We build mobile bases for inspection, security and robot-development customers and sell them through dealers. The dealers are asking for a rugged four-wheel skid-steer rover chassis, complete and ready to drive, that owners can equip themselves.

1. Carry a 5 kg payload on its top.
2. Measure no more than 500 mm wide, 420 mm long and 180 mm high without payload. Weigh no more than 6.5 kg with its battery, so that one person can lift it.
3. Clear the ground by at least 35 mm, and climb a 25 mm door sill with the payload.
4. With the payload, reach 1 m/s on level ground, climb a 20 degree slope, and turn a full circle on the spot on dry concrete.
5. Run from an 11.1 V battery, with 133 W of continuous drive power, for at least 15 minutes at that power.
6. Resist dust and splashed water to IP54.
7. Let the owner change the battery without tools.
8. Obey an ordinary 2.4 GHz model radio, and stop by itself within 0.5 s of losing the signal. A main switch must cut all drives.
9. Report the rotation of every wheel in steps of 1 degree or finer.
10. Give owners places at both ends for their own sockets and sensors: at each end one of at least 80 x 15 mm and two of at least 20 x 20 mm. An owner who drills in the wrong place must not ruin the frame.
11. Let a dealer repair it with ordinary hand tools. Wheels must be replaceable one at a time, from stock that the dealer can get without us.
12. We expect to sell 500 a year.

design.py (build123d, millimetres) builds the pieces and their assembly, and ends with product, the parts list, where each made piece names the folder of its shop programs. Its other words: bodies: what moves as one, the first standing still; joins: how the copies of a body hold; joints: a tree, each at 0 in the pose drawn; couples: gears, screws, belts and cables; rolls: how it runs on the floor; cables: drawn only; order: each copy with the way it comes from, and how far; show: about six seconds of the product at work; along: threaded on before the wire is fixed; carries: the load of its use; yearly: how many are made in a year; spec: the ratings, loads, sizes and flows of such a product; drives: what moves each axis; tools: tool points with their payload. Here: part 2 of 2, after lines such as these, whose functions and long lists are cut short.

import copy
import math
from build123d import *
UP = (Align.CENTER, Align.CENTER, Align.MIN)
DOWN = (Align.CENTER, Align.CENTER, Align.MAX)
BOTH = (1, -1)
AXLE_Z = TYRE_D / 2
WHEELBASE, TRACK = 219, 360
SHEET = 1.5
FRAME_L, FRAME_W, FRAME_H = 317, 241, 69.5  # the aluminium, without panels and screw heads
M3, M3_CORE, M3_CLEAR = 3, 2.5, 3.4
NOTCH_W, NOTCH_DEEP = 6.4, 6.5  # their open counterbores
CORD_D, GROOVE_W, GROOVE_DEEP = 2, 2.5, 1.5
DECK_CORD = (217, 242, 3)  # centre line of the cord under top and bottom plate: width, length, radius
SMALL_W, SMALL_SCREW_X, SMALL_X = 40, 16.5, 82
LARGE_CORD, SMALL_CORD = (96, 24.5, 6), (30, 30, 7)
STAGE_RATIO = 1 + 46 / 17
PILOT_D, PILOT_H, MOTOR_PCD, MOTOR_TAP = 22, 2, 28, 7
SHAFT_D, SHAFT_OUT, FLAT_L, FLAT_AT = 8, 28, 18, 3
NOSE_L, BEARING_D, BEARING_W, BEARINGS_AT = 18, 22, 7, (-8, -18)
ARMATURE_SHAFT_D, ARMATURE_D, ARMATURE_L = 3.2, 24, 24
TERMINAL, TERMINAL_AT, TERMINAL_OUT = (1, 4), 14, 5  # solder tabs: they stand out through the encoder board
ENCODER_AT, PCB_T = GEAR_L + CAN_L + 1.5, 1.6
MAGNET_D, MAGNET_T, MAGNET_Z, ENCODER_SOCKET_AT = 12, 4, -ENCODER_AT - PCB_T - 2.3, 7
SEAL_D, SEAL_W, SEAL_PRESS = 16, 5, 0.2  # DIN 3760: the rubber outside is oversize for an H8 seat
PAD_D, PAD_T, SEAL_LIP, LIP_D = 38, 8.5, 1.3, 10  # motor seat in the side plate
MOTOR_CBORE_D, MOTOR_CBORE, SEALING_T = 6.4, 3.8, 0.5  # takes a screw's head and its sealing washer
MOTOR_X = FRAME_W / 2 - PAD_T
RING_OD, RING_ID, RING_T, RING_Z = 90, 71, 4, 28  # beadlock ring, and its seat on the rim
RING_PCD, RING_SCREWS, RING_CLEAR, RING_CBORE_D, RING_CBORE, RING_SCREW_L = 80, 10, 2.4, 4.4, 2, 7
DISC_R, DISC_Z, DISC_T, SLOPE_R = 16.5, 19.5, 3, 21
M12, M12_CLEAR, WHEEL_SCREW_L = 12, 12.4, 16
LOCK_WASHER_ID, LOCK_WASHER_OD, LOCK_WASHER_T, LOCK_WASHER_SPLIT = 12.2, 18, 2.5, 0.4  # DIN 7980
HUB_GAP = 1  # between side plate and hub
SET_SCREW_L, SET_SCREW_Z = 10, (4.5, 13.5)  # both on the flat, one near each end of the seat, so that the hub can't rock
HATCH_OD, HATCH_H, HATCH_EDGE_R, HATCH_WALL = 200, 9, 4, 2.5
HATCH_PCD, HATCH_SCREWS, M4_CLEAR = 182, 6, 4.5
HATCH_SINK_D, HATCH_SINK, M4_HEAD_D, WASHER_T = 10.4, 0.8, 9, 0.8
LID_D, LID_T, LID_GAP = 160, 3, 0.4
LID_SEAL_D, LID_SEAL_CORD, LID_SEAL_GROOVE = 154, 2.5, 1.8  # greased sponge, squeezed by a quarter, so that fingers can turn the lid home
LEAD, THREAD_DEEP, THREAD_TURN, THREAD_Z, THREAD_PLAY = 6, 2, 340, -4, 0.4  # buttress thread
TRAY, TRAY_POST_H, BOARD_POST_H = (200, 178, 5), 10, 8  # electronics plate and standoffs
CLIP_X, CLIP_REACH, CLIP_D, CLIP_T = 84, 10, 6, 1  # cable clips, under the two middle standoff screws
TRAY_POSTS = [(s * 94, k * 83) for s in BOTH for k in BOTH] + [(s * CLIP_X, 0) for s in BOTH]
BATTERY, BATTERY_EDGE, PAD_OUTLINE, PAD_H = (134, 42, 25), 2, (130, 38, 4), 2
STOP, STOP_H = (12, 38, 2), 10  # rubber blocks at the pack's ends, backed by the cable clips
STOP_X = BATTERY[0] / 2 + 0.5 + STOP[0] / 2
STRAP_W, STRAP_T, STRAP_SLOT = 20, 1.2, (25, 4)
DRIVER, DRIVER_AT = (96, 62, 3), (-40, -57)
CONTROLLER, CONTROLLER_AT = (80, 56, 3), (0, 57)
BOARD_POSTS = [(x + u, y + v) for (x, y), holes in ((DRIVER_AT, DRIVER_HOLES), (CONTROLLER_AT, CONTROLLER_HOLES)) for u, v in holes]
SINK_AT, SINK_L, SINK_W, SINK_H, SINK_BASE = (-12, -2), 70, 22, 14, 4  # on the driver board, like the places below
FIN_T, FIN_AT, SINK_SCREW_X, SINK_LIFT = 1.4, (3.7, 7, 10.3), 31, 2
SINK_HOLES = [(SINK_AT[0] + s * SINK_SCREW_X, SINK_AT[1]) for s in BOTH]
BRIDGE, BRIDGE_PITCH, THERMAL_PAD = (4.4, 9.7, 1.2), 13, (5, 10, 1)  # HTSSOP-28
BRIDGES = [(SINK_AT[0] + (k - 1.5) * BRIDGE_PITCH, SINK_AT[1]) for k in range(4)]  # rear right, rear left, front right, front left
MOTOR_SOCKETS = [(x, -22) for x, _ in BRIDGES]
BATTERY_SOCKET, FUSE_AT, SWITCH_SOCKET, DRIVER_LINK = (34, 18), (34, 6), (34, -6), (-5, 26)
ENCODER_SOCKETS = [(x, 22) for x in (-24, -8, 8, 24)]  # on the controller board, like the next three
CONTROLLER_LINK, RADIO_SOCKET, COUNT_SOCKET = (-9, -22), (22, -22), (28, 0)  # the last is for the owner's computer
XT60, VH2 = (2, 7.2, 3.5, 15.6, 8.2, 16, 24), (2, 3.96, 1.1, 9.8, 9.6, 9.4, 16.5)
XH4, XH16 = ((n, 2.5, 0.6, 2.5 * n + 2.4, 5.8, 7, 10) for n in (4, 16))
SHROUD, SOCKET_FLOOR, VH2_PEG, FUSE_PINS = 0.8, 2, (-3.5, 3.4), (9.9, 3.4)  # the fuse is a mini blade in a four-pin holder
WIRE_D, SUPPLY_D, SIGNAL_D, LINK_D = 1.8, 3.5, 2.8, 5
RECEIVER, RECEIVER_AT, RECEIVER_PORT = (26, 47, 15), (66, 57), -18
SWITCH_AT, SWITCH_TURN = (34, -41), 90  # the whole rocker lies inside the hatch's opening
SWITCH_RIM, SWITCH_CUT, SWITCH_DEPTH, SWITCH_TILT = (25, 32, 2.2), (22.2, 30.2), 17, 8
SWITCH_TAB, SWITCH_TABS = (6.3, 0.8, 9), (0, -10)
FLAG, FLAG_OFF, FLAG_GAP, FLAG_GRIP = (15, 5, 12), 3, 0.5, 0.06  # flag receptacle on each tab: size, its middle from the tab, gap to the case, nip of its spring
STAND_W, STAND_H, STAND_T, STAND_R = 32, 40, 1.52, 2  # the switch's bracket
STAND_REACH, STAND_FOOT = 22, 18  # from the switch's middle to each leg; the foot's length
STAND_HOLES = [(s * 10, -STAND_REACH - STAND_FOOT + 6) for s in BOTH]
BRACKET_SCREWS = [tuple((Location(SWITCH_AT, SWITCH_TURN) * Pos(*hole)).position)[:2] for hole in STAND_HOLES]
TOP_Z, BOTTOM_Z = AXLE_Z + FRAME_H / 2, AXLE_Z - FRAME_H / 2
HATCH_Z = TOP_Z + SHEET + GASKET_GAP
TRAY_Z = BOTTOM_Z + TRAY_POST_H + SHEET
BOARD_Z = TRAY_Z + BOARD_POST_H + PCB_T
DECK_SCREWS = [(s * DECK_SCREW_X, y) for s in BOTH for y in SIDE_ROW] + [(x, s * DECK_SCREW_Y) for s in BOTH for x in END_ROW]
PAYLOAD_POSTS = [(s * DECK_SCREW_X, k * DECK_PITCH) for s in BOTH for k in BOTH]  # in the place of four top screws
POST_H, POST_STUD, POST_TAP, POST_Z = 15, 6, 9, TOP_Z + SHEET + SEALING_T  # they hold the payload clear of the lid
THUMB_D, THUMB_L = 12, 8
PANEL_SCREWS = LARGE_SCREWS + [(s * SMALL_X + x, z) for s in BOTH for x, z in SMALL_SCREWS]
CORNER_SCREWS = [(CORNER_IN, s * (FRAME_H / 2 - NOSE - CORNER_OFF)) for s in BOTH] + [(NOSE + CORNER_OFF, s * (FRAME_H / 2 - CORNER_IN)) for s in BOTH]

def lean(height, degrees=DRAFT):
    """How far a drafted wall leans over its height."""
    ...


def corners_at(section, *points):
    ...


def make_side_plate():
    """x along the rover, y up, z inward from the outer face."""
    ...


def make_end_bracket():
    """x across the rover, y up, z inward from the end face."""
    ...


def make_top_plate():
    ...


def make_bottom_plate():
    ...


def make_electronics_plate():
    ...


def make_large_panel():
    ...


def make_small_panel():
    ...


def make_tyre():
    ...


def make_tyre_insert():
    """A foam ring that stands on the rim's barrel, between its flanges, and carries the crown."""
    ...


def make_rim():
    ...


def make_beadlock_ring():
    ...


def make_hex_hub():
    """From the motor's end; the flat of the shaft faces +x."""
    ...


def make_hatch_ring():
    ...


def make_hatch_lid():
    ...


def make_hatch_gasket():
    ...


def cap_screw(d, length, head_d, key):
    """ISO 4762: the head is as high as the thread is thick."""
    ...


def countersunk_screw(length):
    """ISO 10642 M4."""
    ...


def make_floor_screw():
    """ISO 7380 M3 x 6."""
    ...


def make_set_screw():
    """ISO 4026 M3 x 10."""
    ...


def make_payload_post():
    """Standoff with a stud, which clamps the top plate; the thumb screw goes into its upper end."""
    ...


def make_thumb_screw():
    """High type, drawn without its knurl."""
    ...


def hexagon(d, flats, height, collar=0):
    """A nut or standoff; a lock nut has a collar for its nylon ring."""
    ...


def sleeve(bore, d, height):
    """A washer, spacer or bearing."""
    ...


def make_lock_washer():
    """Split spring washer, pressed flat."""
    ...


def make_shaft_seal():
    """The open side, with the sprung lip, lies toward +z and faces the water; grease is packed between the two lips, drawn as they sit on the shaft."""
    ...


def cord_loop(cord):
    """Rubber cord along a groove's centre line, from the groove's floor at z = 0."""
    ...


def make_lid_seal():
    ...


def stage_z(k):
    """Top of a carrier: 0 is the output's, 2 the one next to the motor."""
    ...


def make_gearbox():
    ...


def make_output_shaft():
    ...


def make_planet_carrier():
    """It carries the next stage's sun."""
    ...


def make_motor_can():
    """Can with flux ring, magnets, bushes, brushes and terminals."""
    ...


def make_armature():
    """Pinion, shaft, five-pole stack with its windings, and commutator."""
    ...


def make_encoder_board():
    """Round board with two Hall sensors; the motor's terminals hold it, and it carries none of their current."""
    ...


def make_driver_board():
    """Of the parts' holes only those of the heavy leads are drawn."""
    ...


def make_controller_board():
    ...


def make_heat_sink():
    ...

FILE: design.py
def make_switch_bracket():
    """A bridge of sheet: one leg has the screwed foot, the other stands on the electronics plate. The origin lies on the plate, under the switch."""
    inner, outer, heel, top = STAND_REACH, STAND_REACH + STAND_T, -STAND_REACH - STAND_FOOT, STAND_H - STAND_T
    with BuildPart() as bracket:
        with BuildSketch(Plane.YZ) as section:
            Polygon((heel, 0), (-inner, 0), (-inner, top), (inner, top), (inner, 0), (outer, 0), (outer, STAND_H), (-outer, STAND_H), (-outer, STAND_T), (heel, STAND_T), align=None)
            fillet(corners_at(section, (-outer, STAND_T), (-inner, top), (inner, top)), STAND_R)
            fillet(corners_at(section, (-inner, 0), (-outer, STAND_H), (outer, STAND_H)), STAND_R + STAND_T)
        extrude(amount=STAND_W / 2, both=True)
        fillet(bracket.edges().filter_by(Axis.Z).group_by(Axis.Y)[0] + bracket.edges().filter_by(Axis.Y).group_by(Axis.Z)[0].group_by(Axis.Y)[-1], STAND_R)
        with Locations((0, 0, STAND_H)):
            Box(*SWITCH_CUT, 4 * STAND_T, mode=Mode.SUBTRACT)
        with Locations(*STAND_HOLES):
            Hole(M3_CLEAR / 2)
    return bracket.part


def make_switch_case():
    """Rocker switch; its rim seats on z = 0, and it tips along y."""
    with BuildPart() as case:
        Box(*SWITCH_RIM, align=UP)
        fillet(case.edges().filter_by(Axis.Z), 1)
        Box(SWITCH_CUT[0] - 0.3, SWITCH_CUT[1] - 0.3, SWITCH_DEPTH, align=DOWN)
        with BuildSketch(Plane.YZ):  # snap wedges
            end = SWITCH_CUT[1] / 2 - 0.2
            Polygon((end, -0.8), (end, -11), (end + 0.75, -3.4), align=None)
            mirror(about=Plane.YZ)
        extrude(amount=5, both=True)
        with Locations((0, 0, -6)):
            Box(SWITCH_CUT[0] - 1.7, SWITCH_CUT[1] - 2.3, SWITCH_DEPTH, align=UP, mode=Mode.SUBTRACT)
        with Locations((0, 0, SWITCH_RIM[2] / 2)):
            Cylinder(0.65, SWITCH_CUT[0] - 0.8, rotation=(0, 90, 0), mode=Mode.SUBTRACT)
        with Locations(*[(0, y, -SWITCH_DEPTH) for y in SWITCH_TABS]):
            Box(*SWITCH_TAB, align=DOWN)
    return case.part


def make_switch_rocker():
    """About its pivot."""
    r, rise = SWITCH_CUT[1] / 2 - 1.3, 1.4
    with BuildPart() as rocker:
        with BuildSketch(Plane.YZ):
            Circle(r)
            Polygon((0, rise), (-r, rise + lean(r, SWITCH_TILT)), (-r, -2), (r, -2), (r, rise + lean(r, SWITCH_TILT)), align=None, mode=Mode.INTERSECT)
        extrude(amount=SWITCH_CUT[0] / 2 - 1, both=True)
        Cylinder(0.6, SWITCH_CUT[0] - 0.9, rotation=(0, 90, 0))
    return rocker.part


def make_switch_terminal():
    """Insulated flag receptacle, as it sits on a tab that hangs from z = 0; its lead leaves toward -x."""
    with BuildPart() as terminal:
        with Locations((-FLAG_OFF, 0, -FLAG_GAP)):
            Box(*FLAG, align=DOWN)
        fillet(terminal.edges().filter_by(Axis.X).group_by(Axis.Z)[0], 2)
        Box(SWITCH_TAB[0], SWITCH_TAB[1] - FLAG_GRIP, SWITCH_TAB[2], align=DOWN, mode=Mode.SUBTRACT)
    return terminal.part


def socket(kind):
    """An upright shrouded socket with a key slot, standing on z = 0."""
    pins, pitch, pin_d, length, width, height, _ = kind
    with BuildPart() as body:
        Box(length, width, height, align=UP)
        with Locations((0, 0, SOCKET_FLOOR)):
            Box(length - 2 * SHROUD, width - 2 * SHROUD, height, align=UP, mode=Mode.SUBTRACT)
            with Locations((0, width / 2)):
                Box(2.2, 3 * SHROUD, height, align=UP, mode=Mode.SUBTRACT)
            with GridLocations(pitch, 0, pins, 1):
                Cylinder(pin_d / 2, height - SOCKET_FLOOR - 1, align=UP)
    return body.part


def plug(kind):
    """The keyed plug as it sits in that socket; its contacts grip the pins."""
    pins, pitch, pin_d, length, width, height, top = kind
    with BuildPart() as body:
        with Locations((0, 0, SOCKET_FLOOR)):
            Box(length - 2 * SHROUD - 0.1, width - 2 * SHROUD - 0.1, top - SOCKET_FLOOR, align=UP)
            chamfer(body.edges().group_by(Axis.Z)[0], 0.3)
            with Locations((0, width / 2 - SHROUD, 1)):
                Box(2, 2 * SHROUD, height - SOCKET_FLOOR, align=UP)
            with GridLocations(pitch, 0, pins, 1):
                Cylinder(pin_d / 2, height - SOCKET_FLOOR, align=UP, mode=Mode.SUBTRACT)
        with Locations((0, 0, top)):
            Box(length, width, top - height - 0.5, align=DOWN)
    return body.part


def block(size, edge=0):
    """A pack, case, chip or pad, standing on z = 0."""
    with BuildPart() as body:
        Box(*size, align=UP)
        if edge:
            fillet(body.edges().filter_by(Axis.X), edge)
    return body.part


def make_battery_pad():
    with BuildPart() as pad:
        with BuildSketch():
            RectangleRounded(*PAD_OUTLINE)
        extrude(amount=PAD_H)
    return pad.part


def make_battery_stop():
    with BuildPart() as stop:
        with BuildSketch():
            RectangleRounded(*STOP)
        extrude(amount=STOP_H)
    return stop.part


def make_battery_strap():
    """Round the pack and under the plate; z = 0 is the plate's top."""
    width, height = BATTERY[1], BATTERY[2] + PAD_H + SHEET
    with BuildPart() as strap:
        with BuildSketch(Plane.YZ):
            with Locations((0, height / 2 - SHEET)):
                RectangleRounded(width + 2 * STRAP_T, height + 2 * STRAP_T, STRAP_T)
                Rectangle(width, height, mode=Mode.SUBTRACT)
            with Locations((0, height - SHEET + STRAP_T)):  # the lapped end
                Rectangle(width - 8, STRAP_T, align=(Align.CENTER, Align.MIN))
        extrude(amount=STRAP_W / 2, both=True)
    return strap.part


def make_cable_clip():
    """P-clip, closed; its screw hole is the origin, and the loop lies toward +x."""
    with BuildPart() as clip:
        with BuildSketch(Plane.XZ):
            with Locations((CLIP_REACH / 2 - 2, CLIP_T)):
                Rectangle(CLIP_REACH + 4, 2 * CLIP_T)
            with Locations((CLIP_REACH, CLIP_D / 2 + CLIP_T + 0.1)):
                Circle(CLIP_D / 2 + CLIP_T)
                Circle(CLIP_D / 2, mode=Mode.SUBTRACT)
        extrude(amount=4.5, both=True)
        Hole(M3_CLEAR / 2)
    return clip.part


# ---------------------------------------------------------------- places

SIDES = [Plane((s * FRAME_W / 2, 0, AXLE_Z), x_dir=(0, -s, 0), z_dir=(-s, 0, 0)).location for s in BOTH]  # left, right
ENDS = [Plane((0, -s * FRAME_L / 2, AXLE_Z), x_dir=(-s, 0, 0), z_dir=(0, s, 0)).location for s in BOTH]  # front, rear
CORNERS = {"front left": (1, -1), "rear left": (1, 1), "front right": (-1, -1), "rear right": (-1, 1)}
FLIP = Rot(180, 0, 0)


def on_axle(x):
    """The four axles at x from the middle: z points outward, x up."""
    return [Plane((sx * x, sy * WHEELBASE / 2, AXLE_Z), x_dir=(0, 0, 1), z_dir=(sx, 0, 0)).location for sx, sy in CORNERS.values()]


MOTORS, HUBS, WHEELS = on_axle(MOTOR_X), on_axle(FRAME_W / 2 + HUB_GAP), on_axle(TRACK / 2)
RINGS = [wheel * side * Pos(0, 0, RING_Z) for wheel in WHEELS for side in (Location(), FLIP)]
TYRES = [Plane(wheel.position, x_dir=(0, 0, 1), z_dir=(-1, 0, 0)).location for wheel in WHEELS]  # all treads point the same way
HATCH = Pos(0, 0, HATCH_Z)
HATCH_BOLTS = [place * Pos(HATCH_PCD / 2, 0) for place in (Rot(0, 0, k * 360 / HATCH_SCREWS) for k in range(HATCH_SCREWS))]
MOTOR_BOLTS = [Rot(0, 0, 45 + 90 * k) * Pos(MOTOR_PCD / 2, 0, PAD_T - MOTOR_CBORE) for k in range(4)]
RING_BOLTS = [Rot(0, 0, k * 360 / RING_SCREWS) * Pos(RING_PCD / 2, 0, RING_T - RING_CBORE) for k in range(RING_SCREWS)]
SET_SCREWS = [Location((FLAT_AT + SET_SCREW_L, 0, z), (0, 90, 0)) for z in SET_SCREW_Z]
MOTOR_PORTS = [motor * Location((ENCODER_SOCKET_AT, 0, -ENCODER_AT - PCB_T - XH4[4] / 2), (0, 90, -90)) for motor in MOTORS]
ON_DRIVER, ON_CONTROLLER = Pos(*DRIVER_AT, BOARD_Z), Pos(*CONTROLLER_AT, BOARD_Z)
POWER_PORTS = [ON_DRIVER * Pos(*MOTOR_SOCKETS[k]) for k in (3, 1, 2, 0)]  # in the order of the corners
ENCODER_PORTS = [ON_CONTROLLER * Pos(*ENCODER_SOCKETS[k]) for k in (3, 1, 2, 0)]
RADIO_PORTS = [ON_CONTROLLER * Pos(*RADIO_SOCKET), Location((RECEIVER_AT[0], RECEIVER_AT[1] + RECEIVER_PORT, TRAY_Z + RECEIVER[2]), 180)]
LINK_PORTS = [ON_DRIVER * Pos(*DRIVER_LINK), ON_CONTROLLER * Pos(*CONTROLLER_LINK)]
BATTERY_PORT, SWITCH_PORT = ON_DRIVER * Pos(*BATTERY_SOCKET), ON_DRIVER * Pos(*SWITCH_SOCKET)
STAND = Location((*SWITCH_AT, TRAY_Z), SWITCH_TURN)
SWITCH = STAND * Pos(0, 0, STAND_H)
FLAGS = [SWITCH * Pos(0, y, -SWITCH_DEPTH) for y in SWITCH_TABS]
ROCKER = SWITCH * Pos(0, 0, SWITCH_RIM[2] / 2)
CLIPS = [Location((s * CLIP_X, 0, TRAY_Z), 90 - s * 90) for s in BOTH]

if __name__ == "__main__":
    side_plate, end_bracket, large_panel, small_panel = make_side_plate(), make_end_bracket(), make_large_panel(), make_small_panel()
    deck_cord, large_cord, small_cord = cord_loop(DECK_CORD), cord_loop(LARGE_CORD), cord_loop(SMALL_CORD)
    tyre, insert, rim, ring, hub = make_tyre(), make_tyre_insert(), make_rim(), make_beadlock_ring(), make_hex_hub()
    gearbox, shaft, carrier, can, armature = make_gearbox(), make_output_shaft(), make_planet_carrier(), make_motor_can(), make_armature()
    bearing, encoder, magnet, seal = sleeve(SHAFT_D, BEARING_D, BEARING_W), make_encoder_board(), sleeve(ARMATURE_SHAFT_D, MAGNET_D, MAGNET_T), make_shaft_seal()
    m3x5, m3x8, m3x10 = (cap_screw(M3, length, 5.5, 2.5) for length in (5, 8, 10))
    wheel_screw, ring_screw, hatch_screw, set_screw = cap_screw(M12, WHEEL_SCREW_L, 18, 10), cap_screw(2, RING_SCREW_L, 3.8, 1.5), countersunk_screw(18), make_set_screw()
    tray_post, board_post, nut, lock_nut = hexagon(M3, 5.5, TRAY_POST_H), hexagon(M3, 5.5, BOARD_POST_H), hexagon(M3, 5.5, 2.4, 1.6), hexagon(4, 7, 3.2, 1.8)
    washer, lock_washer, spacer, clip = sleeve(4.3, 9, WASHER_T), make_lock_washer(), sleeve(3.2, 6, SINK_LIFT), make_cable_clip()
    motor_washer, floor_washer, floor_screw = sleeve(3.2, 6, SEALING_T), sleeve(3.2, 7, SEALING_T), make_floor_screw()
    payload_post, thumb_screw = make_payload_post(), make_thumb_screw()
    bridge, thermal_pad, terminal, battery_stop = block(BRIDGE), block(THERMAL_PAD), make_switch_terminal(), make_battery_stop()
    sockets, plugs = ({kind: make(kind) for kind in (XT60, VH2, XH4, XH16)} for make in (socket, plug))
    assembly = Compound(children=[
        *[side * side_plate for side in SIDES],  # Side plate
        *[end * end_bracket for end in ENDS],  # End bracket
        *[side * Pos(s * (FRAME_L / 2 - depth), height, NOTCH_DEEP) * FLIP * m3x8 for side in SIDES for s in BOTH for depth, height in CORNER_SCREWS],  # Corner screw
        *[end * Pos(0, 0, GROOVE_DEEP) * FLIP * large_cord for end in ENDS],  # Large panel cord
        *[end * Pos(s * SMALL_X, 0, GROOVE_DEEP) * FLIP * small_cord for end in ENDS for s in BOTH],  # Small panel cord
        *[end * FLIP * large_panel for end in ENDS],  # Large panel
        *[end * Pos(s * SMALL_X, 0) * FLIP * small_panel for end in ENDS for s in BOTH],  # Small panel
        *[end * Pos(x, z, -SHEET) * FLIP * m3x5 for end in ENDS for x, z in PANEL_SCREWS],  # Panel screw
        Pos(0, 0, TOP_Z - GROOVE_DEEP) * deck_cord,  # Deck cord-1
        Pos(0, 0, BOTTOM_Z + GROOVE_DEEP) * FLIP * deck_cord,  # Deck cord-2
        Pos(0, 0, TOP_Z) * make_top_plate(),  # Top plate-1
        Pos(0, 0, BOTTOM_Z - SHEET) * make_bottom_plate(),  # Bottom plate-1
        *[Pos(x, y, TOP_Z + SHEET) * m3x5 for x, y in DECK_SCREWS if (x, y) not in PAYLOAD_POSTS],  # Top screw
        *[Pos(x, y, TOP_Z + SHEET) * floor_washer for x, y in PAYLOAD_POSTS],  # Post washer
        *[Pos(x, y, POST_Z) * payload_post for x, y in PAYLOAD_POSTS],  # Payload post
        *[Pos(x, y, POST_Z + POST_H) * thumb_screw for x, y in PAYLOAD_POSTS],  # Thumb screw
        *[Pos(x, y, BOTTOM_Z - SHEET) * FLIP * m3x5 for x, y in DECK_SCREWS],  # Bottom screw
        *[Pos(x, y, BOTTOM_Z - SHEET) * FLIP * floor_washer for x, y in TRAY_POSTS],  # Floor washer
        *[Pos(x, y, BOTTOM_Z - SHEET - SEALING_T) * FLIP * floor_screw for x, y in TRAY_POSTS],  # Floor screw
        Pos(0, 0, TOP_Z + SHEET) * make_hatch_gasket(),  # Hatch gasket-1
        HATCH * make_hatch_ring(),  # Hatch ring-1
        HATCH * Pos(0, 0, HATCH_H - LID_T - LID_SEAL_GROOVE + LID_SEAL_CORD / 2) * make_lid_seal(),  # Lid seal-1
        HATCH * make_hatch_lid(),  # Hatch lid-1
        *[HATCH * bolt * Pos(0, 0, HATCH_H - HATCH_SINK) * hatch_screw for bolt in HATCH_BOLTS],  # Hatch screw
        *[bolt * Pos(0, 0, TOP_Z) * FLIP * washer for bolt in HATCH_BOLTS],  # Hatch washer
        *[bolt * Pos(0, 0, TOP_Z - WASHER_T) * FLIP * lock_nut for bolt in HATCH_BOLTS],  # Hatch nut
        *[motor * Pos(0, 0, PAD_T - SEAL_LIP - SEAL_W) * seal for motor in MOTORS],  # Shaft seal
        *[motor * gearbox for motor in MOTORS],  # Gearbox
        *[motor * Pos(0, 0, z) * bearing for motor in MOTORS for z in BEARINGS_AT],  # Output bearing
        *[motor * shaft for motor in MOTORS],  # Output shaft
        *[motor * Pos(0, 0, stage_z(1)) * carrier for motor in MOTORS],  # Second carrier
        *[motor * Pos(0, 0, stage_z(2)) * carrier for motor in MOTORS],  # First carrier
        *[motor * can for motor in MOTORS],  # Motor can
        *[motor * armature for motor in MOTORS],  # Armature
        *[motor * Pos(0, 0, -ENCODER_AT) * encoder for motor in MOTORS],  # Encoder board
        *[motor * Pos(0, 0, MAGNET_Z - MAGNET_T) * magnet for motor in MOTORS],  # Encoder magnet
        *[port * sockets[XH4] for port in MOTOR_PORTS],  # Encoder socket
        *[motor * bolt * motor_washer for motor in MOTORS for bolt in MOTOR_BOLTS],  # Motor washer
        *[motor * bolt * Pos(0, 0, SEALING_T) * m3x10 for motor in MOTORS for bolt in MOTOR_BOLTS],  # Motor screw
        *[place * hub for place in HUBS],  # Hex hub
        *[place * screw * set_screw for place in HUBS for screw in SET_SCREWS],  # Set screw
        *[place * rim for place in WHEELS],  # Rim
        *[place * insert for place in WHEELS],  # Tyre insert
        *[place * tyre for place in TYRES],  # Tyre
        *[place * ring for place in RINGS],  # Beadlock ring
        *[place * bolt * ring_screw for place in RINGS for bolt in RING_BOLTS],  # Ring screw
        *[place * Pos(0, 0, DISC_Z) * lock_washer for place in WHEELS],  # Lock washer
        *[place * Pos(0, 0, DISC_Z + LOCK_WASHER_T) * wheel_screw for place in WHEELS],  # Wheel screw
        *[Pos(x, y, BOTTOM_Z) * tray_post for x, y in TRAY_POSTS],  # Plate standoff
        Pos(0, 0, TRAY_Z - SHEET) * make_electronics_plate(),  # Electronics plate-1
        *[Pos(x, y, TRAY_Z) * m3x5 for x, y in TRAY_POSTS[:4]],  # Plate screw
        *[place * clip for place in CLIPS],  # Cable clip
        *[place * Pos(0, 0, 2 * CLIP_T) * m3x8 for place in CLIPS],  # Clip screw
        *[Pos(x, y, TRAY_Z) * board_post for x, y in BOARD_POSTS],  # Board standoff
        *[Pos(x, y, TRAY_Z - SHEET) * FLIP * m3x5 for x, y in BOARD_POSTS],  # Standoff screw
        *[Pos(x, y, BOARD_Z) * m3x5 for x, y in BOARD_POSTS],  # Board screw
        ON_DRIVER * Pos(0, 0, -PCB_T) * make_driver_board(),  # Driver board-1
        *[ON_DRIVER * Pos(x, y) * bridge for x, y in BRIDGES],  # Motor driver
        *[ON_DRIVER * Pos(x, y, BRIDGE[2]) * thermal_pad for x, y in BRIDGES],  # Thermal pad
        *[ON_DRIVER * Pos(x, y) * spacer for x, y in SINK_HOLES],  # Sink spacer
        ON_DRIVER * Pos(*SINK_AT, SINK_LIFT) * make_heat_sink(),  # Heat sink-1
        *[ON_DRIVER * Pos(x, y, -PCB_T) * FLIP * m3x8 for x, y in SINK_HOLES],  # Sink screw
        ON_CONTROLLER * Pos(0, 0, -PCB_T) * make_controller_board(),  # Controller board-1
        *[port * sockets[VH2] for port in POWER_PORTS],  # Power socket
        *[port * plugs[VH2] for port in POWER_PORTS],  # Power plug
        *[port * sockets[XH4] for port in ENCODER_PORTS + RADIO_PORTS[:1] + [ON_CONTROLLER * Pos(*COUNT_SOCKET)]],  # Signal socket
        *[port * plugs[XH4] for port in ENCODER_PORTS + RADIO_PORTS + MOTOR_PORTS],  # Signal plug
        *[port * sockets[XH16] for port in LINK_PORTS],  # Link socket
        *[port * plugs[XH16] for port in LINK_PORTS],  # Link plug
        BATTERY_PORT * sockets[XT60],  # Battery socket-1
        BATTERY_PORT * plugs[XT60],  # Battery plug-1
        SWITCH_PORT * sockets[XT60],  # Switch socket-1
        SWITCH_PORT * plugs[XT60],  # Switch plug-1
        Pos(*RECEIVER_AT, TRAY_Z) * block(RECEIVER, 1),  # Receiver-1
        RADIO_PORTS[1] * sockets[XH4],  # Receiver socket-1
        STAND * make_switch_bracket(),  # Switch bracket-1
        *[Pos(x, y, TRAY_Z + STAND_T) * m3x8 for x, y in BRACKET_SCREWS],  # Bracket screw
        *[Pos(x, y, TRAY_Z - SHEET) * FLIP * nut for x, y in BRACKET_SCREWS],  # Bracket nut
        SWITCH * make_switch_case(),  # Main switch-1
        ROCKER * Rot(-SWITCH_TILT, 0, 0) * make_switch_rocker(),  # Switch rocker-1
        *[place * terminal for place in FLAGS],  # Switch terminal
        Pos(0, 0, TRAY_Z) * make_battery_pad(),  # Battery pad-1
        *[Pos(s * STOP_X, 0, TRAY_Z) * battery_stop for s in BOTH],  # Battery stop
        Pos(0, 0, TRAY_Z + PAD_H) * block(BATTERY, BATTERY_EDGE),  # Battery-1
        Pos(0, 0, TRAY_Z) * make_battery_strap(),  # Battery strap-1
    ])


# ---------------------------------------------------------------- product


def each(name, count, k=0):
    """The k-th run of so many copies of a piece."""
    return [f"{name}-{k * count + n + 1}" for n in range(count)]


def put(copies, way=None, travel=20):
    step = {"put": [copies] if isinstance(copies, str) else copies}
    return step | {"from": list(way), "travel": travel} if way else step


def made(folder, material, finish):
    return {"folder": folder, "material": material, "finish": finish}


def bought(name, material, finish, grams, **more):
    return {"bought": name, "material": material, "finish": finish, "grams": grams, **more}


def tapped(d, pitch, start, end):
    return {"male": False, "d": d, "pitch": pitch, "from": list(start), "to": list(end)}


def standoff(length, grams):
    return bought(f"hexagon standoff M3 x {length}, female-female, 5.5 across flats, aluminium", "aluminium", "aluminium", grams, threads=[tapped(M3, 0.5, (0, 0, 0), (0, 0, length))])


def cable(d, finish, corners):
    """A lead along straight runs, with bends of a little over three diameters' radius at the corners."""
    points, radius = [Vector(p) for p in corners], 3.3 * d
    ways = [(b - a).normalized() for a, b in zip(points, points[1:])]
    through = [(points[0], ways[0])]
    for corner, before, after in zip(points[1:], ways, ways[1:]):
        cut = radius * math.tan(math.radians(before.get_angle(after)) / 2)
        through += [(corner - before * cut, before), (corner + after * cut, after)]
    through.append((points[-1], ways[-1]))
    through = [b for a, b in zip([None] + through, through) if a is None or (a[0] - b[0]).length > 0.3]
    return {"d": d, "finish": finish, "through": [["body", [round(v, 2) for v in p], [round(v, 3) for v in way]] for p, way in through]}


def rising(port, kind, offset, z):
    """From a plug's top, at an offset along its row, straight up to z."""
    top = (port * Pos(offset, 0, kind[-1])).position
    return [top, Vector(top.X, top.Y, z)]


def motor_leads():
    """The power pairs are soldered to the motors' tabs. The rear pairs run down the right side and the front encoders' leads down the left, each through a clip."""
    leads, lane, clip_z = [], CLIP_X + CLIP_REACH, TRAY_Z + CLIP_D / 2 + CLIP_T
    for k, (sx, sy) in enumerate(CORNERS.values()):
        for pole, finish in ((1, "red plastic"), (-1, "black plastic")):
            tab = (MOTORS[k] * Pos(TERMINAL[1] / 2, pole * TERMINAL_AT, -ENCODER_AT - PCB_T - TERMINAL_OUT / 2)).position
            level = 101.5 + 2.5 * sx - pole * sx * sy  # the four leads of an axle lie one above another
            end = rising(POWER_PORTS[k], VH2, -pole * VH2[1] / 2, level if sy < 0 else 94 + 3 * sx - 1.5 * pole)
            x, z = end[0].X if sy < 0 else -lane + pole, clip_z + 1.2 * sx
            side = [(x, 85, level), (x, 25, z), (x, -20, z), (x, end[1].Y, end[1].Z)] if sy > 0 else []
            leads.append(cable(WIRE_D, finish, [tab, (tab.X, tab.Y, level), (x, tab.Y, level), *side, *end[::-1]]))
        start = rising(MOTOR_PORTS[k], XH4, 0, 105.5 if sy > 0 or sx > 0 else 109)
        end = rising(ENCODER_PORTS[k], XH4, 0, 105.5 if sy > 0 else 96 - 2 * sx)
        x = lane - 1.45 * sx
        side = [(x, start[1].Y, start[1].Z), (x, -25, clip_z), (x, 20, clip_z), (x, end[1].Y, end[1].Z)] if sy < 0 else []
        leads.append(cable(SIGNAL_D, "grey plastic", start + side + end[::-1]))
    return leads


def supply_leads():
    leads, level = [], 101.5
    for pole, finish in ((1, "red plastic"), (-1, "black plastic")):
        end, y, turn = rising(BATTERY_PORT, XT60, pole * XT60[1] / 2, level), -4 * pole, BATTERY[0] / 2 + 12
        leads.append(cable(SUPPLY_D, finish, [(BATTERY[0] / 2, y, TRAY_Z + 16), (turn, y, TRAY_Z + 16), (turn, y, level), (end[0].X, y, level), *end[::-1]]))
    for pole, flag, turn in zip((1, -1), FLAGS, (-64, -86)):
        start, end = (flag * Pos(-FLAG_OFF - FLAG[0] / 2, 0, FLAG[1] / 2 - FLAG_GAP - FLAG[2])).position, rising(SWITCH_PORT, XT60, pole * XT60[1] / 2, level)
        leads.append(cable(SUPPLY_D, "red plastic", [start, (start.X, turn, start.Z), (start.X, turn, level), *end[::-1]]))
    start, end = (rising(port, XH16, 0, 94) for port in LINK_PORTS)
    turn = -BATTERY[0] / 2 - 12
    leads.append(cable(LINK_D, "grey plastic", [*start, (turn, start[1].Y, 94), (turn, end[1].Y, 94), *end[::-1]]))
    for k, colour in enumerate(("red", "black", "white", "yellow")):
        start, end = (rising(port, XH4, (k - 1.5) * XH4[1], 94 - 2 * k) for port in RADIO_PORTS)
        leads.append(cable(1.2, f"{colour} plastic", start + end[::-1]))
    return leads


ALUMINIUM, ANODISED = "aluminium 6061-T6", "black anodised"
G10 = "phenolic laminate"
GEARMOTOR = "planetary gear motor 36 mm, 12 V, 51:1, 170 rpm, 1.13 N m, 3 A, two 608 output bearings, with 12-pulse Hall encoder"
WHEEL = "RC monster truck beadlock wheel, 1/8 scale, 158 x 80, 17 mm hex, ready mounted with tyre and foam insert, sold in left and right pairs"
MAIN_SWITCH = "rocker switch 32 x 25, cut-out 30.2 x 22.2, 1-pole, 30 A 12 V"
RADIO = "radio receiver 2.4 GHz, 8 channels, 5 V"
X, Y, Z = Vector(1, 0, 0), Vector(0, 1, 0), Vector(0, 0, 1)
STAGES = ("second carrier", "first carrier", "armature")  # from the wheel back to the motor

pieces = {
    "Side plate": made("side_plate", ALUMINIUM, ANODISED),
    "End bracket": made("end_bracket", ALUMINIUM, ANODISED),
    "Top plate": made("top_plate", G10, "black plastic"),
    "Bottom plate": made("bottom_plate", G10, "black plastic"),
    "Electronics plate": made("electronics_plate", G10, "black plastic"),
    "Large panel": made("large_panel", G10, "black plastic"),
    "Small panel": made("small_panel", G10, "black plastic"),
    "Hatch gasket": made("hatch_gasket", "foam", "black foam"),  # closed-cell EPDM sponge
    "Hex hub": made("hex_hub", ALUMINIUM, ANODISED),
    "Driver board": made("driver_board", "FR4", "green plastic"),
    "Controller board": made("controller_board", "FR4", "green plastic"),
    "Heat sink": made("heat_sink", "aluminium 6063-T6", "aluminium"),
    "Switch bracket": made("switch_bracket", "aluminium 5052-H32", "aluminium"),
    "Battery pad": made("battery_pad", "rubber EPDM", "black rubber"),
    "Battery stop": made("battery_stop", "rubber EPDM", "black rubber"),
    "Rim": bought(WHEEL, "PA6-GF30", "black plastic", 83),
    "Beadlock ring": bought(WHEEL, "PA6-GF30", "black plastic", 11.6),
    "Tyre": bought(WHEEL, "rubber NR", "dark grey rubber", 220),
    "Tyre insert": bought(WHEEL, "foam", "grey foam", 82),
    "Ring screw": bought(WHEEL, "steel", "blackened steel", 0.3, threads=[{"male": True, "d": 2, "pitch": -0.9, "from": [0, 0, 0], "to": [0, 0, -RING_SCREW_L]}]),
    "Hatch ring": bought("ring of a 6 inch screw-out boat deck plate, flange 200", "ASA", "black plastic", 73),
    "Hatch lid": bought("lid of a 6 inch screw-out boat deck plate", "ASA", "black plastic", 94),
    "Gearbox": bought(GEARMOTOR, "steel", "steel", 129, threads=[tapped(M3, 0.5, (b.position.X, b.position.Y, 0), (b.position.X, b.position.Y, -MOTOR_TAP)) for b in MOTOR_BOLTS]),
    "Output bearing": bought(GEARMOTOR, "steel", "chrome", 12),
    "Output shaft": bought(GEARMOTOR, "steel C45", "steel", 35),
    "Second carrier": bought(GEARMOTOR, "steel", "blackened steel", 20),
    "First carrier": bought(GEARMOTOR, "steel", "blackened steel", 20),
    "Motor can": bought(GEARMOTOR, "zinc steel", "zinc steel", 105),
    "Armature": bought(GEARMOTOR, "steel and copper", "copper", 62),
    "Encoder board": bought(GEARMOTOR, "FR4", "green plastic", 3),
    "Encoder magnet": bought(GEARMOTOR, "ferrite", "black plastic", 1.5),
    "Encoder socket": bought(GEARMOTOR, "PA6", "white plastic", 0.4),
    "Shaft seal": bought("rotary shaft seal 8 x 16 x 5, type AS, nbr, stainless spring, greased", "rubber", "black rubber", 1.6),
    # cords are cut to length and their ends glued together; they are soft, 50 Shore, and drawn round as closed loops
    "Deck cord": bought("sealing cord 2 mm, NBR, 913 long", "rubber", "black rubber", 3.5),
    "Large panel cord": bought("sealing cord 2 mm, NBR, 231 long", "rubber", "black rubber", 0.9),
    "Small panel cord": bought("sealing cord 2 mm, NBR, 108 long", "rubber", "black rubber", 0.4),
    "Lid seal": bought("sponge sealing cord 2.5 mm, closed-cell EPDM foam, 492 long, silicone-greased", "foam", "black foam", 1.3),
    # screws in metal threads without a lock nut go in with removable threadlocker, which isn't drawn; so do the payload posts' studs, but never the thumb screws
    **{name: {"bought": "ISO4762 M3x5", "finish": "blackened steel"} for name in ("Panel screw", "Top screw", "Bottom screw", "Plate screw", "Standoff screw", "Board screw")},
    **{name: {"bought": "ISO4762 M3x8", "finish": "blackened steel"} for name in ("Corner screw", "Clip screw", "Sink screw", "Bracket screw")},
    "Motor screw": {"bought": "ISO4762 M3x10", "finish": "blackened steel"},
    "Motor washer": bought("soft aluminium sealing washer 3.2 x 6 x 0.5, for M3", "aluminium", "aluminium", 0.03),
    "Floor screw": {"bought": "ISO7380 M3x6", "finish": "blackened steel"},
    "Floor washer": {"bought": "NYLON M3", "finish": "black plastic"},  # seals the hole
    "Bracket nut": {"bought": "ISO10511 M3"},
    "Hatch screw": {"bought": "ISO10642 M4x18", "finish": "blackened steel"},
    "Hatch washer": {"bought": "NYLON M4"},  # seals the hole, as the nut's nylon ring seals the thread
    "Hatch nut": {"bought": "ISO10511 M4"},
    "Set screw": {"bought": "ISO4026 M3x10", "finish": "blackened steel"},
    "Wheel screw": {"bought": "ISO4762 M12x16", "finish": "blackened steel"},
    "Lock washer": bought("spring lock washer M12, DIN 7980, square section, 12.2 x 18 x 2.5", "spring steel", "blackened steel", 2.3),
    "Plate standoff": standoff(TRAY_POST_H, 0.6),
    "Board standoff": standoff(BOARD_POST_H, 0.5),
    "Payload post": bought("hexagon standoff M3 x 15, male-female, stud 6, 5.5 across flats, steel", "steel", "zinc steel", 2.9, threads=[tapped(M3, 0.5, (0, 0, POST_H), (0, 0, POST_H - POST_TAP)), {"male": True, "d": M3, "pitch": 0.5, "from": [0, 0, 0], "to": [0, 0, -POST_STUD]}]),
    "Post washer": bought("plain steel washer 3.2 x 7 x 0.5, for M3", "steel", "zinc steel", 0.12),  # keeps the stud off the end of the blind thread
    "Thumb screw": bought("knurled thumb screw M3 x 8, high type, head 12, steel", "steel", "zinc steel", 3.8, threads=[{"male": True, "d": M3, "pitch": 0.5, "from": [0, 0, 0], "to": [0, 0, -THUMB_L]}]),
    "Sink spacer": bought("aluminium round spacer M3 x 2, plain, outside 6", "aluminium", "aluminium", 0.1),
    "Cable clip": bought("nylon P-clip 6 mm, M3", "PA6", "white plastic", 0.5),
    "Motor driver": bought("H-bridge motor driver DRV8245H with current limit, HTSSOP-28, 35 V, 32 A", "epoxy", "black plastic", 0.12),
    "Thermal pad": bought("thermal gap pad 5 x 10 x 1", "silicone", "blue rubber", 0.15),
    "Battery": bought("lithium-polymer battery pack 3S 11.1 V 4000 mAh, 40 A, with protection board and thermistor", "lithium cell", "blue plastic", 290),
    "Battery strap": bought("hook-and-loop strap 20 x 200", "fabric", "black fabric", 4),
    "Main switch": bought(MAIN_SWITCH, "PA6", "black plastic", 10),
    "Switch rocker": bought(MAIN_SWITCH, "PA6", "red plastic", 3.4),
    "Switch terminal": bought("insulated flag receptacle 6.3 x 0.8, 30 A", "brass", "yellow plastic", 1.5),
    "Receiver": bought(RADIO, "ABS", "black plastic", 14),
    "Receiver socket": bought(RADIO, "PA6", "white plastic", 0.4),
    "Battery socket": bought("XT60 male board socket, 30 A", "PA6", "yellow plastic", 3.5),
    "Battery plug": bought("XT60 female plug, 30 A", "PA6", "yellow plastic", 3.5),
    "Switch socket": bought("XT60 female board socket, 30 A", "PA6", "yellow plastic", 3.5),
    "Switch plug": bought("XT60 male plug, 30 A", "PA6", "yellow plastic", 3.5),
    "Power socket": bought("JST VH socket, 2 ways, 10 A", "PA6", "white plastic", 0.7),

    "Power plug": bought("JST VH plug, 2 ways, 10 A", "PA6", "white plastic", 0.8),
    "Signal socket": bought("JST XH socket, 4 ways, 3 A", "PA6", "white plastic", 0.4),
    "Signal plug": bought("JST XH plug, 4 ways, 3 A", "PA6", "white plastic", 0.4),
    "Link socket": bought("JST XH socket, 16 ways, 3 A", "PA6", "white plastic", 1.3),
    "Link plug": bought("JST XH plug, 16 ways, 3 A", "PA6", "white plastic", 1.3),
}

bodies = {"body": ["Bottom plate-1"], "lid": ["Hatch lid-1"], "rocker": ["Switch rocker-1"]}
joints, couples, drives, wheel_steps = [], [], [], []
for k, (corner, (sx, sy)) in enumerate(CORNERS.items()):
    n, out, at = k + 1, X * sx, list(WHEELS[k].position)
    train = [f"{piece}-{n}" for piece in ("Output shaft", "Second carrier", "First carrier", "Armature")]
    names = [f"{corner} wheel"] + [f"{corner} {stage}" for stage in STAGES]
    bodies |= {name: [part] for name, part in zip(names, train)}
    wheel = [f"{piece}-{n}" for piece in ("Rim", "Tyre", "Tyre insert")] + each("Beadlock ring", 2, k) + each("Ring screw", 2 * RING_SCREWS, k)
    bodies[names[0]] += [f"{piece}-{n}" for piece in ("Hex hub", "Lock washer", "Wheel screw")] + each("Set screw", 2, k) + wheel
    bodies[names[-1]].append(f"Encoder magnet-{n}")
    joints += [{"name": name, "type": "hinge", "on": "body", "moves": name, "at": at if name == names[0] else list((MOTORS[k] * Pos(0, 0, stage_z(i))).position), "axis": [1, 0, 0]} for i, name in enumerate(names)]
    couples += [{"follows": names[i], "drive": names[i - 1], "ratio": STAGE_RATIO, "between": [train[i], train[i - 1]], "unit": True} for i in (1, 2, 3)]
    # peak: at the driver's limit of 5 A, a quarter of the stall current; speed: unloaded at 12 V, and 870 at the rated torque
    drives.append({"joint": names[0], "by": [f"Motor can-{n}", f"Armature-{n}"], "rated": 1.13, "peak": 1.88, "speed": 1020})
    wheel_steps += [
        put(f"Hex hub-{n}", out),
        put(each("Set screw", 2, k), Z, 15),
        put(wheel, out, 70),
        put(f"Lock washer-{n}", out),
        put(f"Wheel screw-{n}", out, 30),
    ]
joints += [
    {"name": "lid", "type": "screw", "on": "body", "moves": "lid", "at": [0, 0, HATCH_Z], "axis": [0, 0, 1], "pitch": LEAD, "range": [0, 360], "comes_out": True},
    {"name": "main switch", "type": "hinge", "on": "body", "moves": "rocker", "at": list(ROCKER.position), "axis": [0, 1, 0], "range": [0, 2 * SWITCH_TILT], "holds_by": ["Main switch-1", "Switch rocker-1"]},
]


def side_steps(j, out):
    """A side plate with its two seals and gearmotors."""
    steps = [put(f"Side plate-{j + 1}"), put(each("Shaft seal", 2, j), -out)]
    for k in (2 * j, 2 * j + 1):
        unit = [f"{piece}-{k + 1}" for piece in ("Gearbox", "Output shaft", "Second carrier", "First carrier", "Motor can", "Armature", "Encoder board", "Encoder magnet", "Encoder socket")]
        steps += [put(unit + each("Output bearing", 2, k), -out, 30), put(each("Motor washer", 4, k), out), put(each("Motor screw", 4, k), out)]
    return steps


DRIVER_PARTS = each("Motor driver", 4) + each("Power socket", 4) + ["Link socket-1", "Battery socket-1", "Switch socket-1"]
CONTROLLER_PARTS = each("Signal socket", 6) + ["Link socket-2"]
PLUGGED = [(f"{kind} plug-{n}", f"{kind} socket-{n}") for kind, count in (("Power", 4), ("Signal", 5), ("Link", 2), ("Switch", 1)) for n in range(1, count + 1)]
PLUGGED += zip(each("Signal plug", 5, 1), ["Receiver socket-1", *each("Encoder socket", 4)])

order = [
    {"group": "left side", "steps": side_steps(0, X)},
    {"group": "right side", "steps": side_steps(1, -X)},
    put("@left side"),
    put(each("End bracket", 2), -X, 120),
    put(each("Corner screw", 8, 0), X),
    put("@right side", -X, 120),
    put(each("Corner screw", 8, 1), -X),
    *[step for j, way in enumerate((-Y, Y)) for step in (
        put(each("Large panel cord", 1, j) + each("Small panel cord", 2, j), way),
        put(each("Large panel", 1, j) + each("Small panel", 2, j), way),
        put(each("Panel screw", len(PANEL_SCREWS), j), way))],
    {"group": "driver", "steps": [put("Driver board-1"), put(DRIVER_PARTS, Z), put(each("Thermal pad", 4) + each("Sink spacer", 2), Z), put("Heat sink-1", Z), put(each("Sink screw", 2), -Z)]},
    {"group": "controller", "steps": [put("Controller board-1"), put(CONTROLLER_PARTS, Z)]},
    {"group": "switch", "steps": [put("Switch bracket-1"), put(["Main switch-1", "Switch rocker-1"], Z, 35), put(each("Switch terminal", 2), -Z, 35)]},
    {"group": "electronics", "steps": [
        put("Electronics plate-1"), put(each("Board standoff", 8), Z), put(each("Standoff screw", 8), -Z),
        put("@driver", Z), put("@controller", Z), put(each("Board screw", 8), Z),
        put("@switch", Z), put(each("Bracket screw", 2), Z), put(each("Bracket nut", 2), -Z, 10),
        put(["Receiver-1", "Receiver socket-1"], Z), put(["Battery pad-1", *each("Battery stop", 2)], Z)]},
    {"group": "floor", "steps": [
        put("Bottom plate-1"), put(each("Plate standoff", 6), Z), put(each("Floor washer", 6), -Z), put(each("Floor screw", 6), -Z),
        put("@electronics", Z), put(each("Plate screw", 4), Z)]},
    put("Deck cord-2", -Z),
    put("@floor", -Z, 70),
    put(each("Bottom screw", 16), -Z),
    put([plug_copy for plug_copy, _ in PLUGGED], Z),  # each with its lead
    put(each("Cable clip", 2), Z),
    put(each("Clip screw", 2), Z),
    {"group": "roof", "steps": [
        put("Top plate-1"), put("Hatch gasket-1", Z), put("Hatch ring-1", Z), put(each("Hatch screw", 6), Z, 25),
        put(each("Hatch washer", 6), -Z, 15), put(each("Hatch nut", 6), -Z, 15), put("Lid seal-1", Z)]},
    put("Deck cord-1", Z),
    put("@roof", Z),
    put(each("Top screw", 12), Z),
    put(each("Post washer", 4), Z),
    put(each("Payload post", 4), Z),
    put(each("Thumb screw", 4), Z),
    *wheel_steps,
    put("Battery-1", Z, 80),
    put("Battery strap-1") | {"in_place": "threaded"},  # it is threaded through the plate before that goes in, and only closed here
    put("Battery plug-1", Z, 60),
    {"put": ["Hatch lid-1"], "path": [[0, 0, LEAD], [0, 0, 25]], "lead": LEAD, "at": [0, 0, HATCH_Z]},
]

WHEEL_JOINTS = [f"{corner} wheel" for corner in CORNERS]

product = {
    "name": "Rugged four-wheel skid-steer rover",
    "yearly": 500,
    "pieces": pieces,
    "bodies": bodies,
    "joins": [
        *[[side, end, "glue"] for side in each("Side plate", 2) for end in each("End bracket", 2)],  # a film of silicone sealant; the corner screws carry the load
        *[[f"Shaft seal-{k + 1}", f"Side plate-{k // 2 + 1}", "press"] for k in range(4)],
        *[[part, "Driver board-1", "solder"] for part in DRIVER_PARTS],
        *[[part, "Controller board-1", "solder"] for part in CONTROLLER_PARTS],
        *[[*pair, "press"] for pair in PLUGGED + [("Battery plug-1", "Battery socket-1")]],  # plugs hold by their sprung contacts and latches, and pull out by hand
        *[[terminal, "Main switch-1", "press"] for terminal in each("Switch terminal", 2)],
        *[[pad, "Heat sink-1", "glue"] for pad in each("Thermal pad", 4)],  # only tacky, and squeezed under the sink
        ["Main switch-1", "Switch bracket-1", "snap"],
        ["Receiver-1", "Electronics plate-1", "glue"],  # double-sided tape
        *[[part, "Electronics plate-1", "glue"] for part in ("Battery pad-1", *each("Battery stop", 2))],  # self-adhesive backing
        *[["Battery strap-1", part, "tie"] for part in ("Battery-1", "Electronics plate-1")],  # drawn tight round both and closed by its hooks and loops
    ],
    "joints": joints,
    "couples": couples,
    "drives": drives,
    "rolls": {"along": [0, -1, 0], "wheels": [[joint, f"Tyre-{k + 1}"] for k, joint in enumerate(WHEEL_JOINTS)]},
    "tools": [{"on": "Top plate-1", "at": [0, 0, POST_Z + POST_H], "payload_kg": 5}],
    "carries": [{"on": ["Top plate-1"], "newtons": 50}],
    # 11.1 V, 12 A (20 at the peak): 40 A battery - XT60 - 25 A fuse on the driver board - XT60 - 30 A main switch - four bridges, one for each motor.
    #   A bridge chops at 5 A by itself, also in a stall or a reversal, and reports its current; the controller keeps the mean over ten seconds to 3 A.
    #   It brakes by shorting its motor: the controller orders this when the signal is lost, and the timer 0.1 s after the beat ends. A red and a black lead run from a 10 A VH plug straight to the motor's tabs.
    # 5 V, 0.15 A: regulator on the driver board - sixteen-core link - controller board. The link also carries speeds, directions, currents and the beat.
    #   Each encoder has a four-core lead (5 V, ground, A, B) to the controller; the receiver has four wires (5 V, ground, two channels).
    #   The controller's sixth four-way socket is for the owner's computer: ground and the wheels' counts, serial at 3.3 V; two pins stay free.
    "cables": motor_leads() + supply_leads(),
    "order": order,
    "show": [
        {"move": {"roll": 500}, "seconds": 2},
        {"move": {"roll": 0}, "seconds": 2},
        {"move": {joint: 360 * sx for joint, (sx, _) in zip(WHEEL_JOINTS, CORNERS.values())}, "seconds": 2},
    ],
    "spec": {"size": [437, 377, 158], "grams": 5000, "volts": 11.1, "watts": 133, "ip": 54},
}
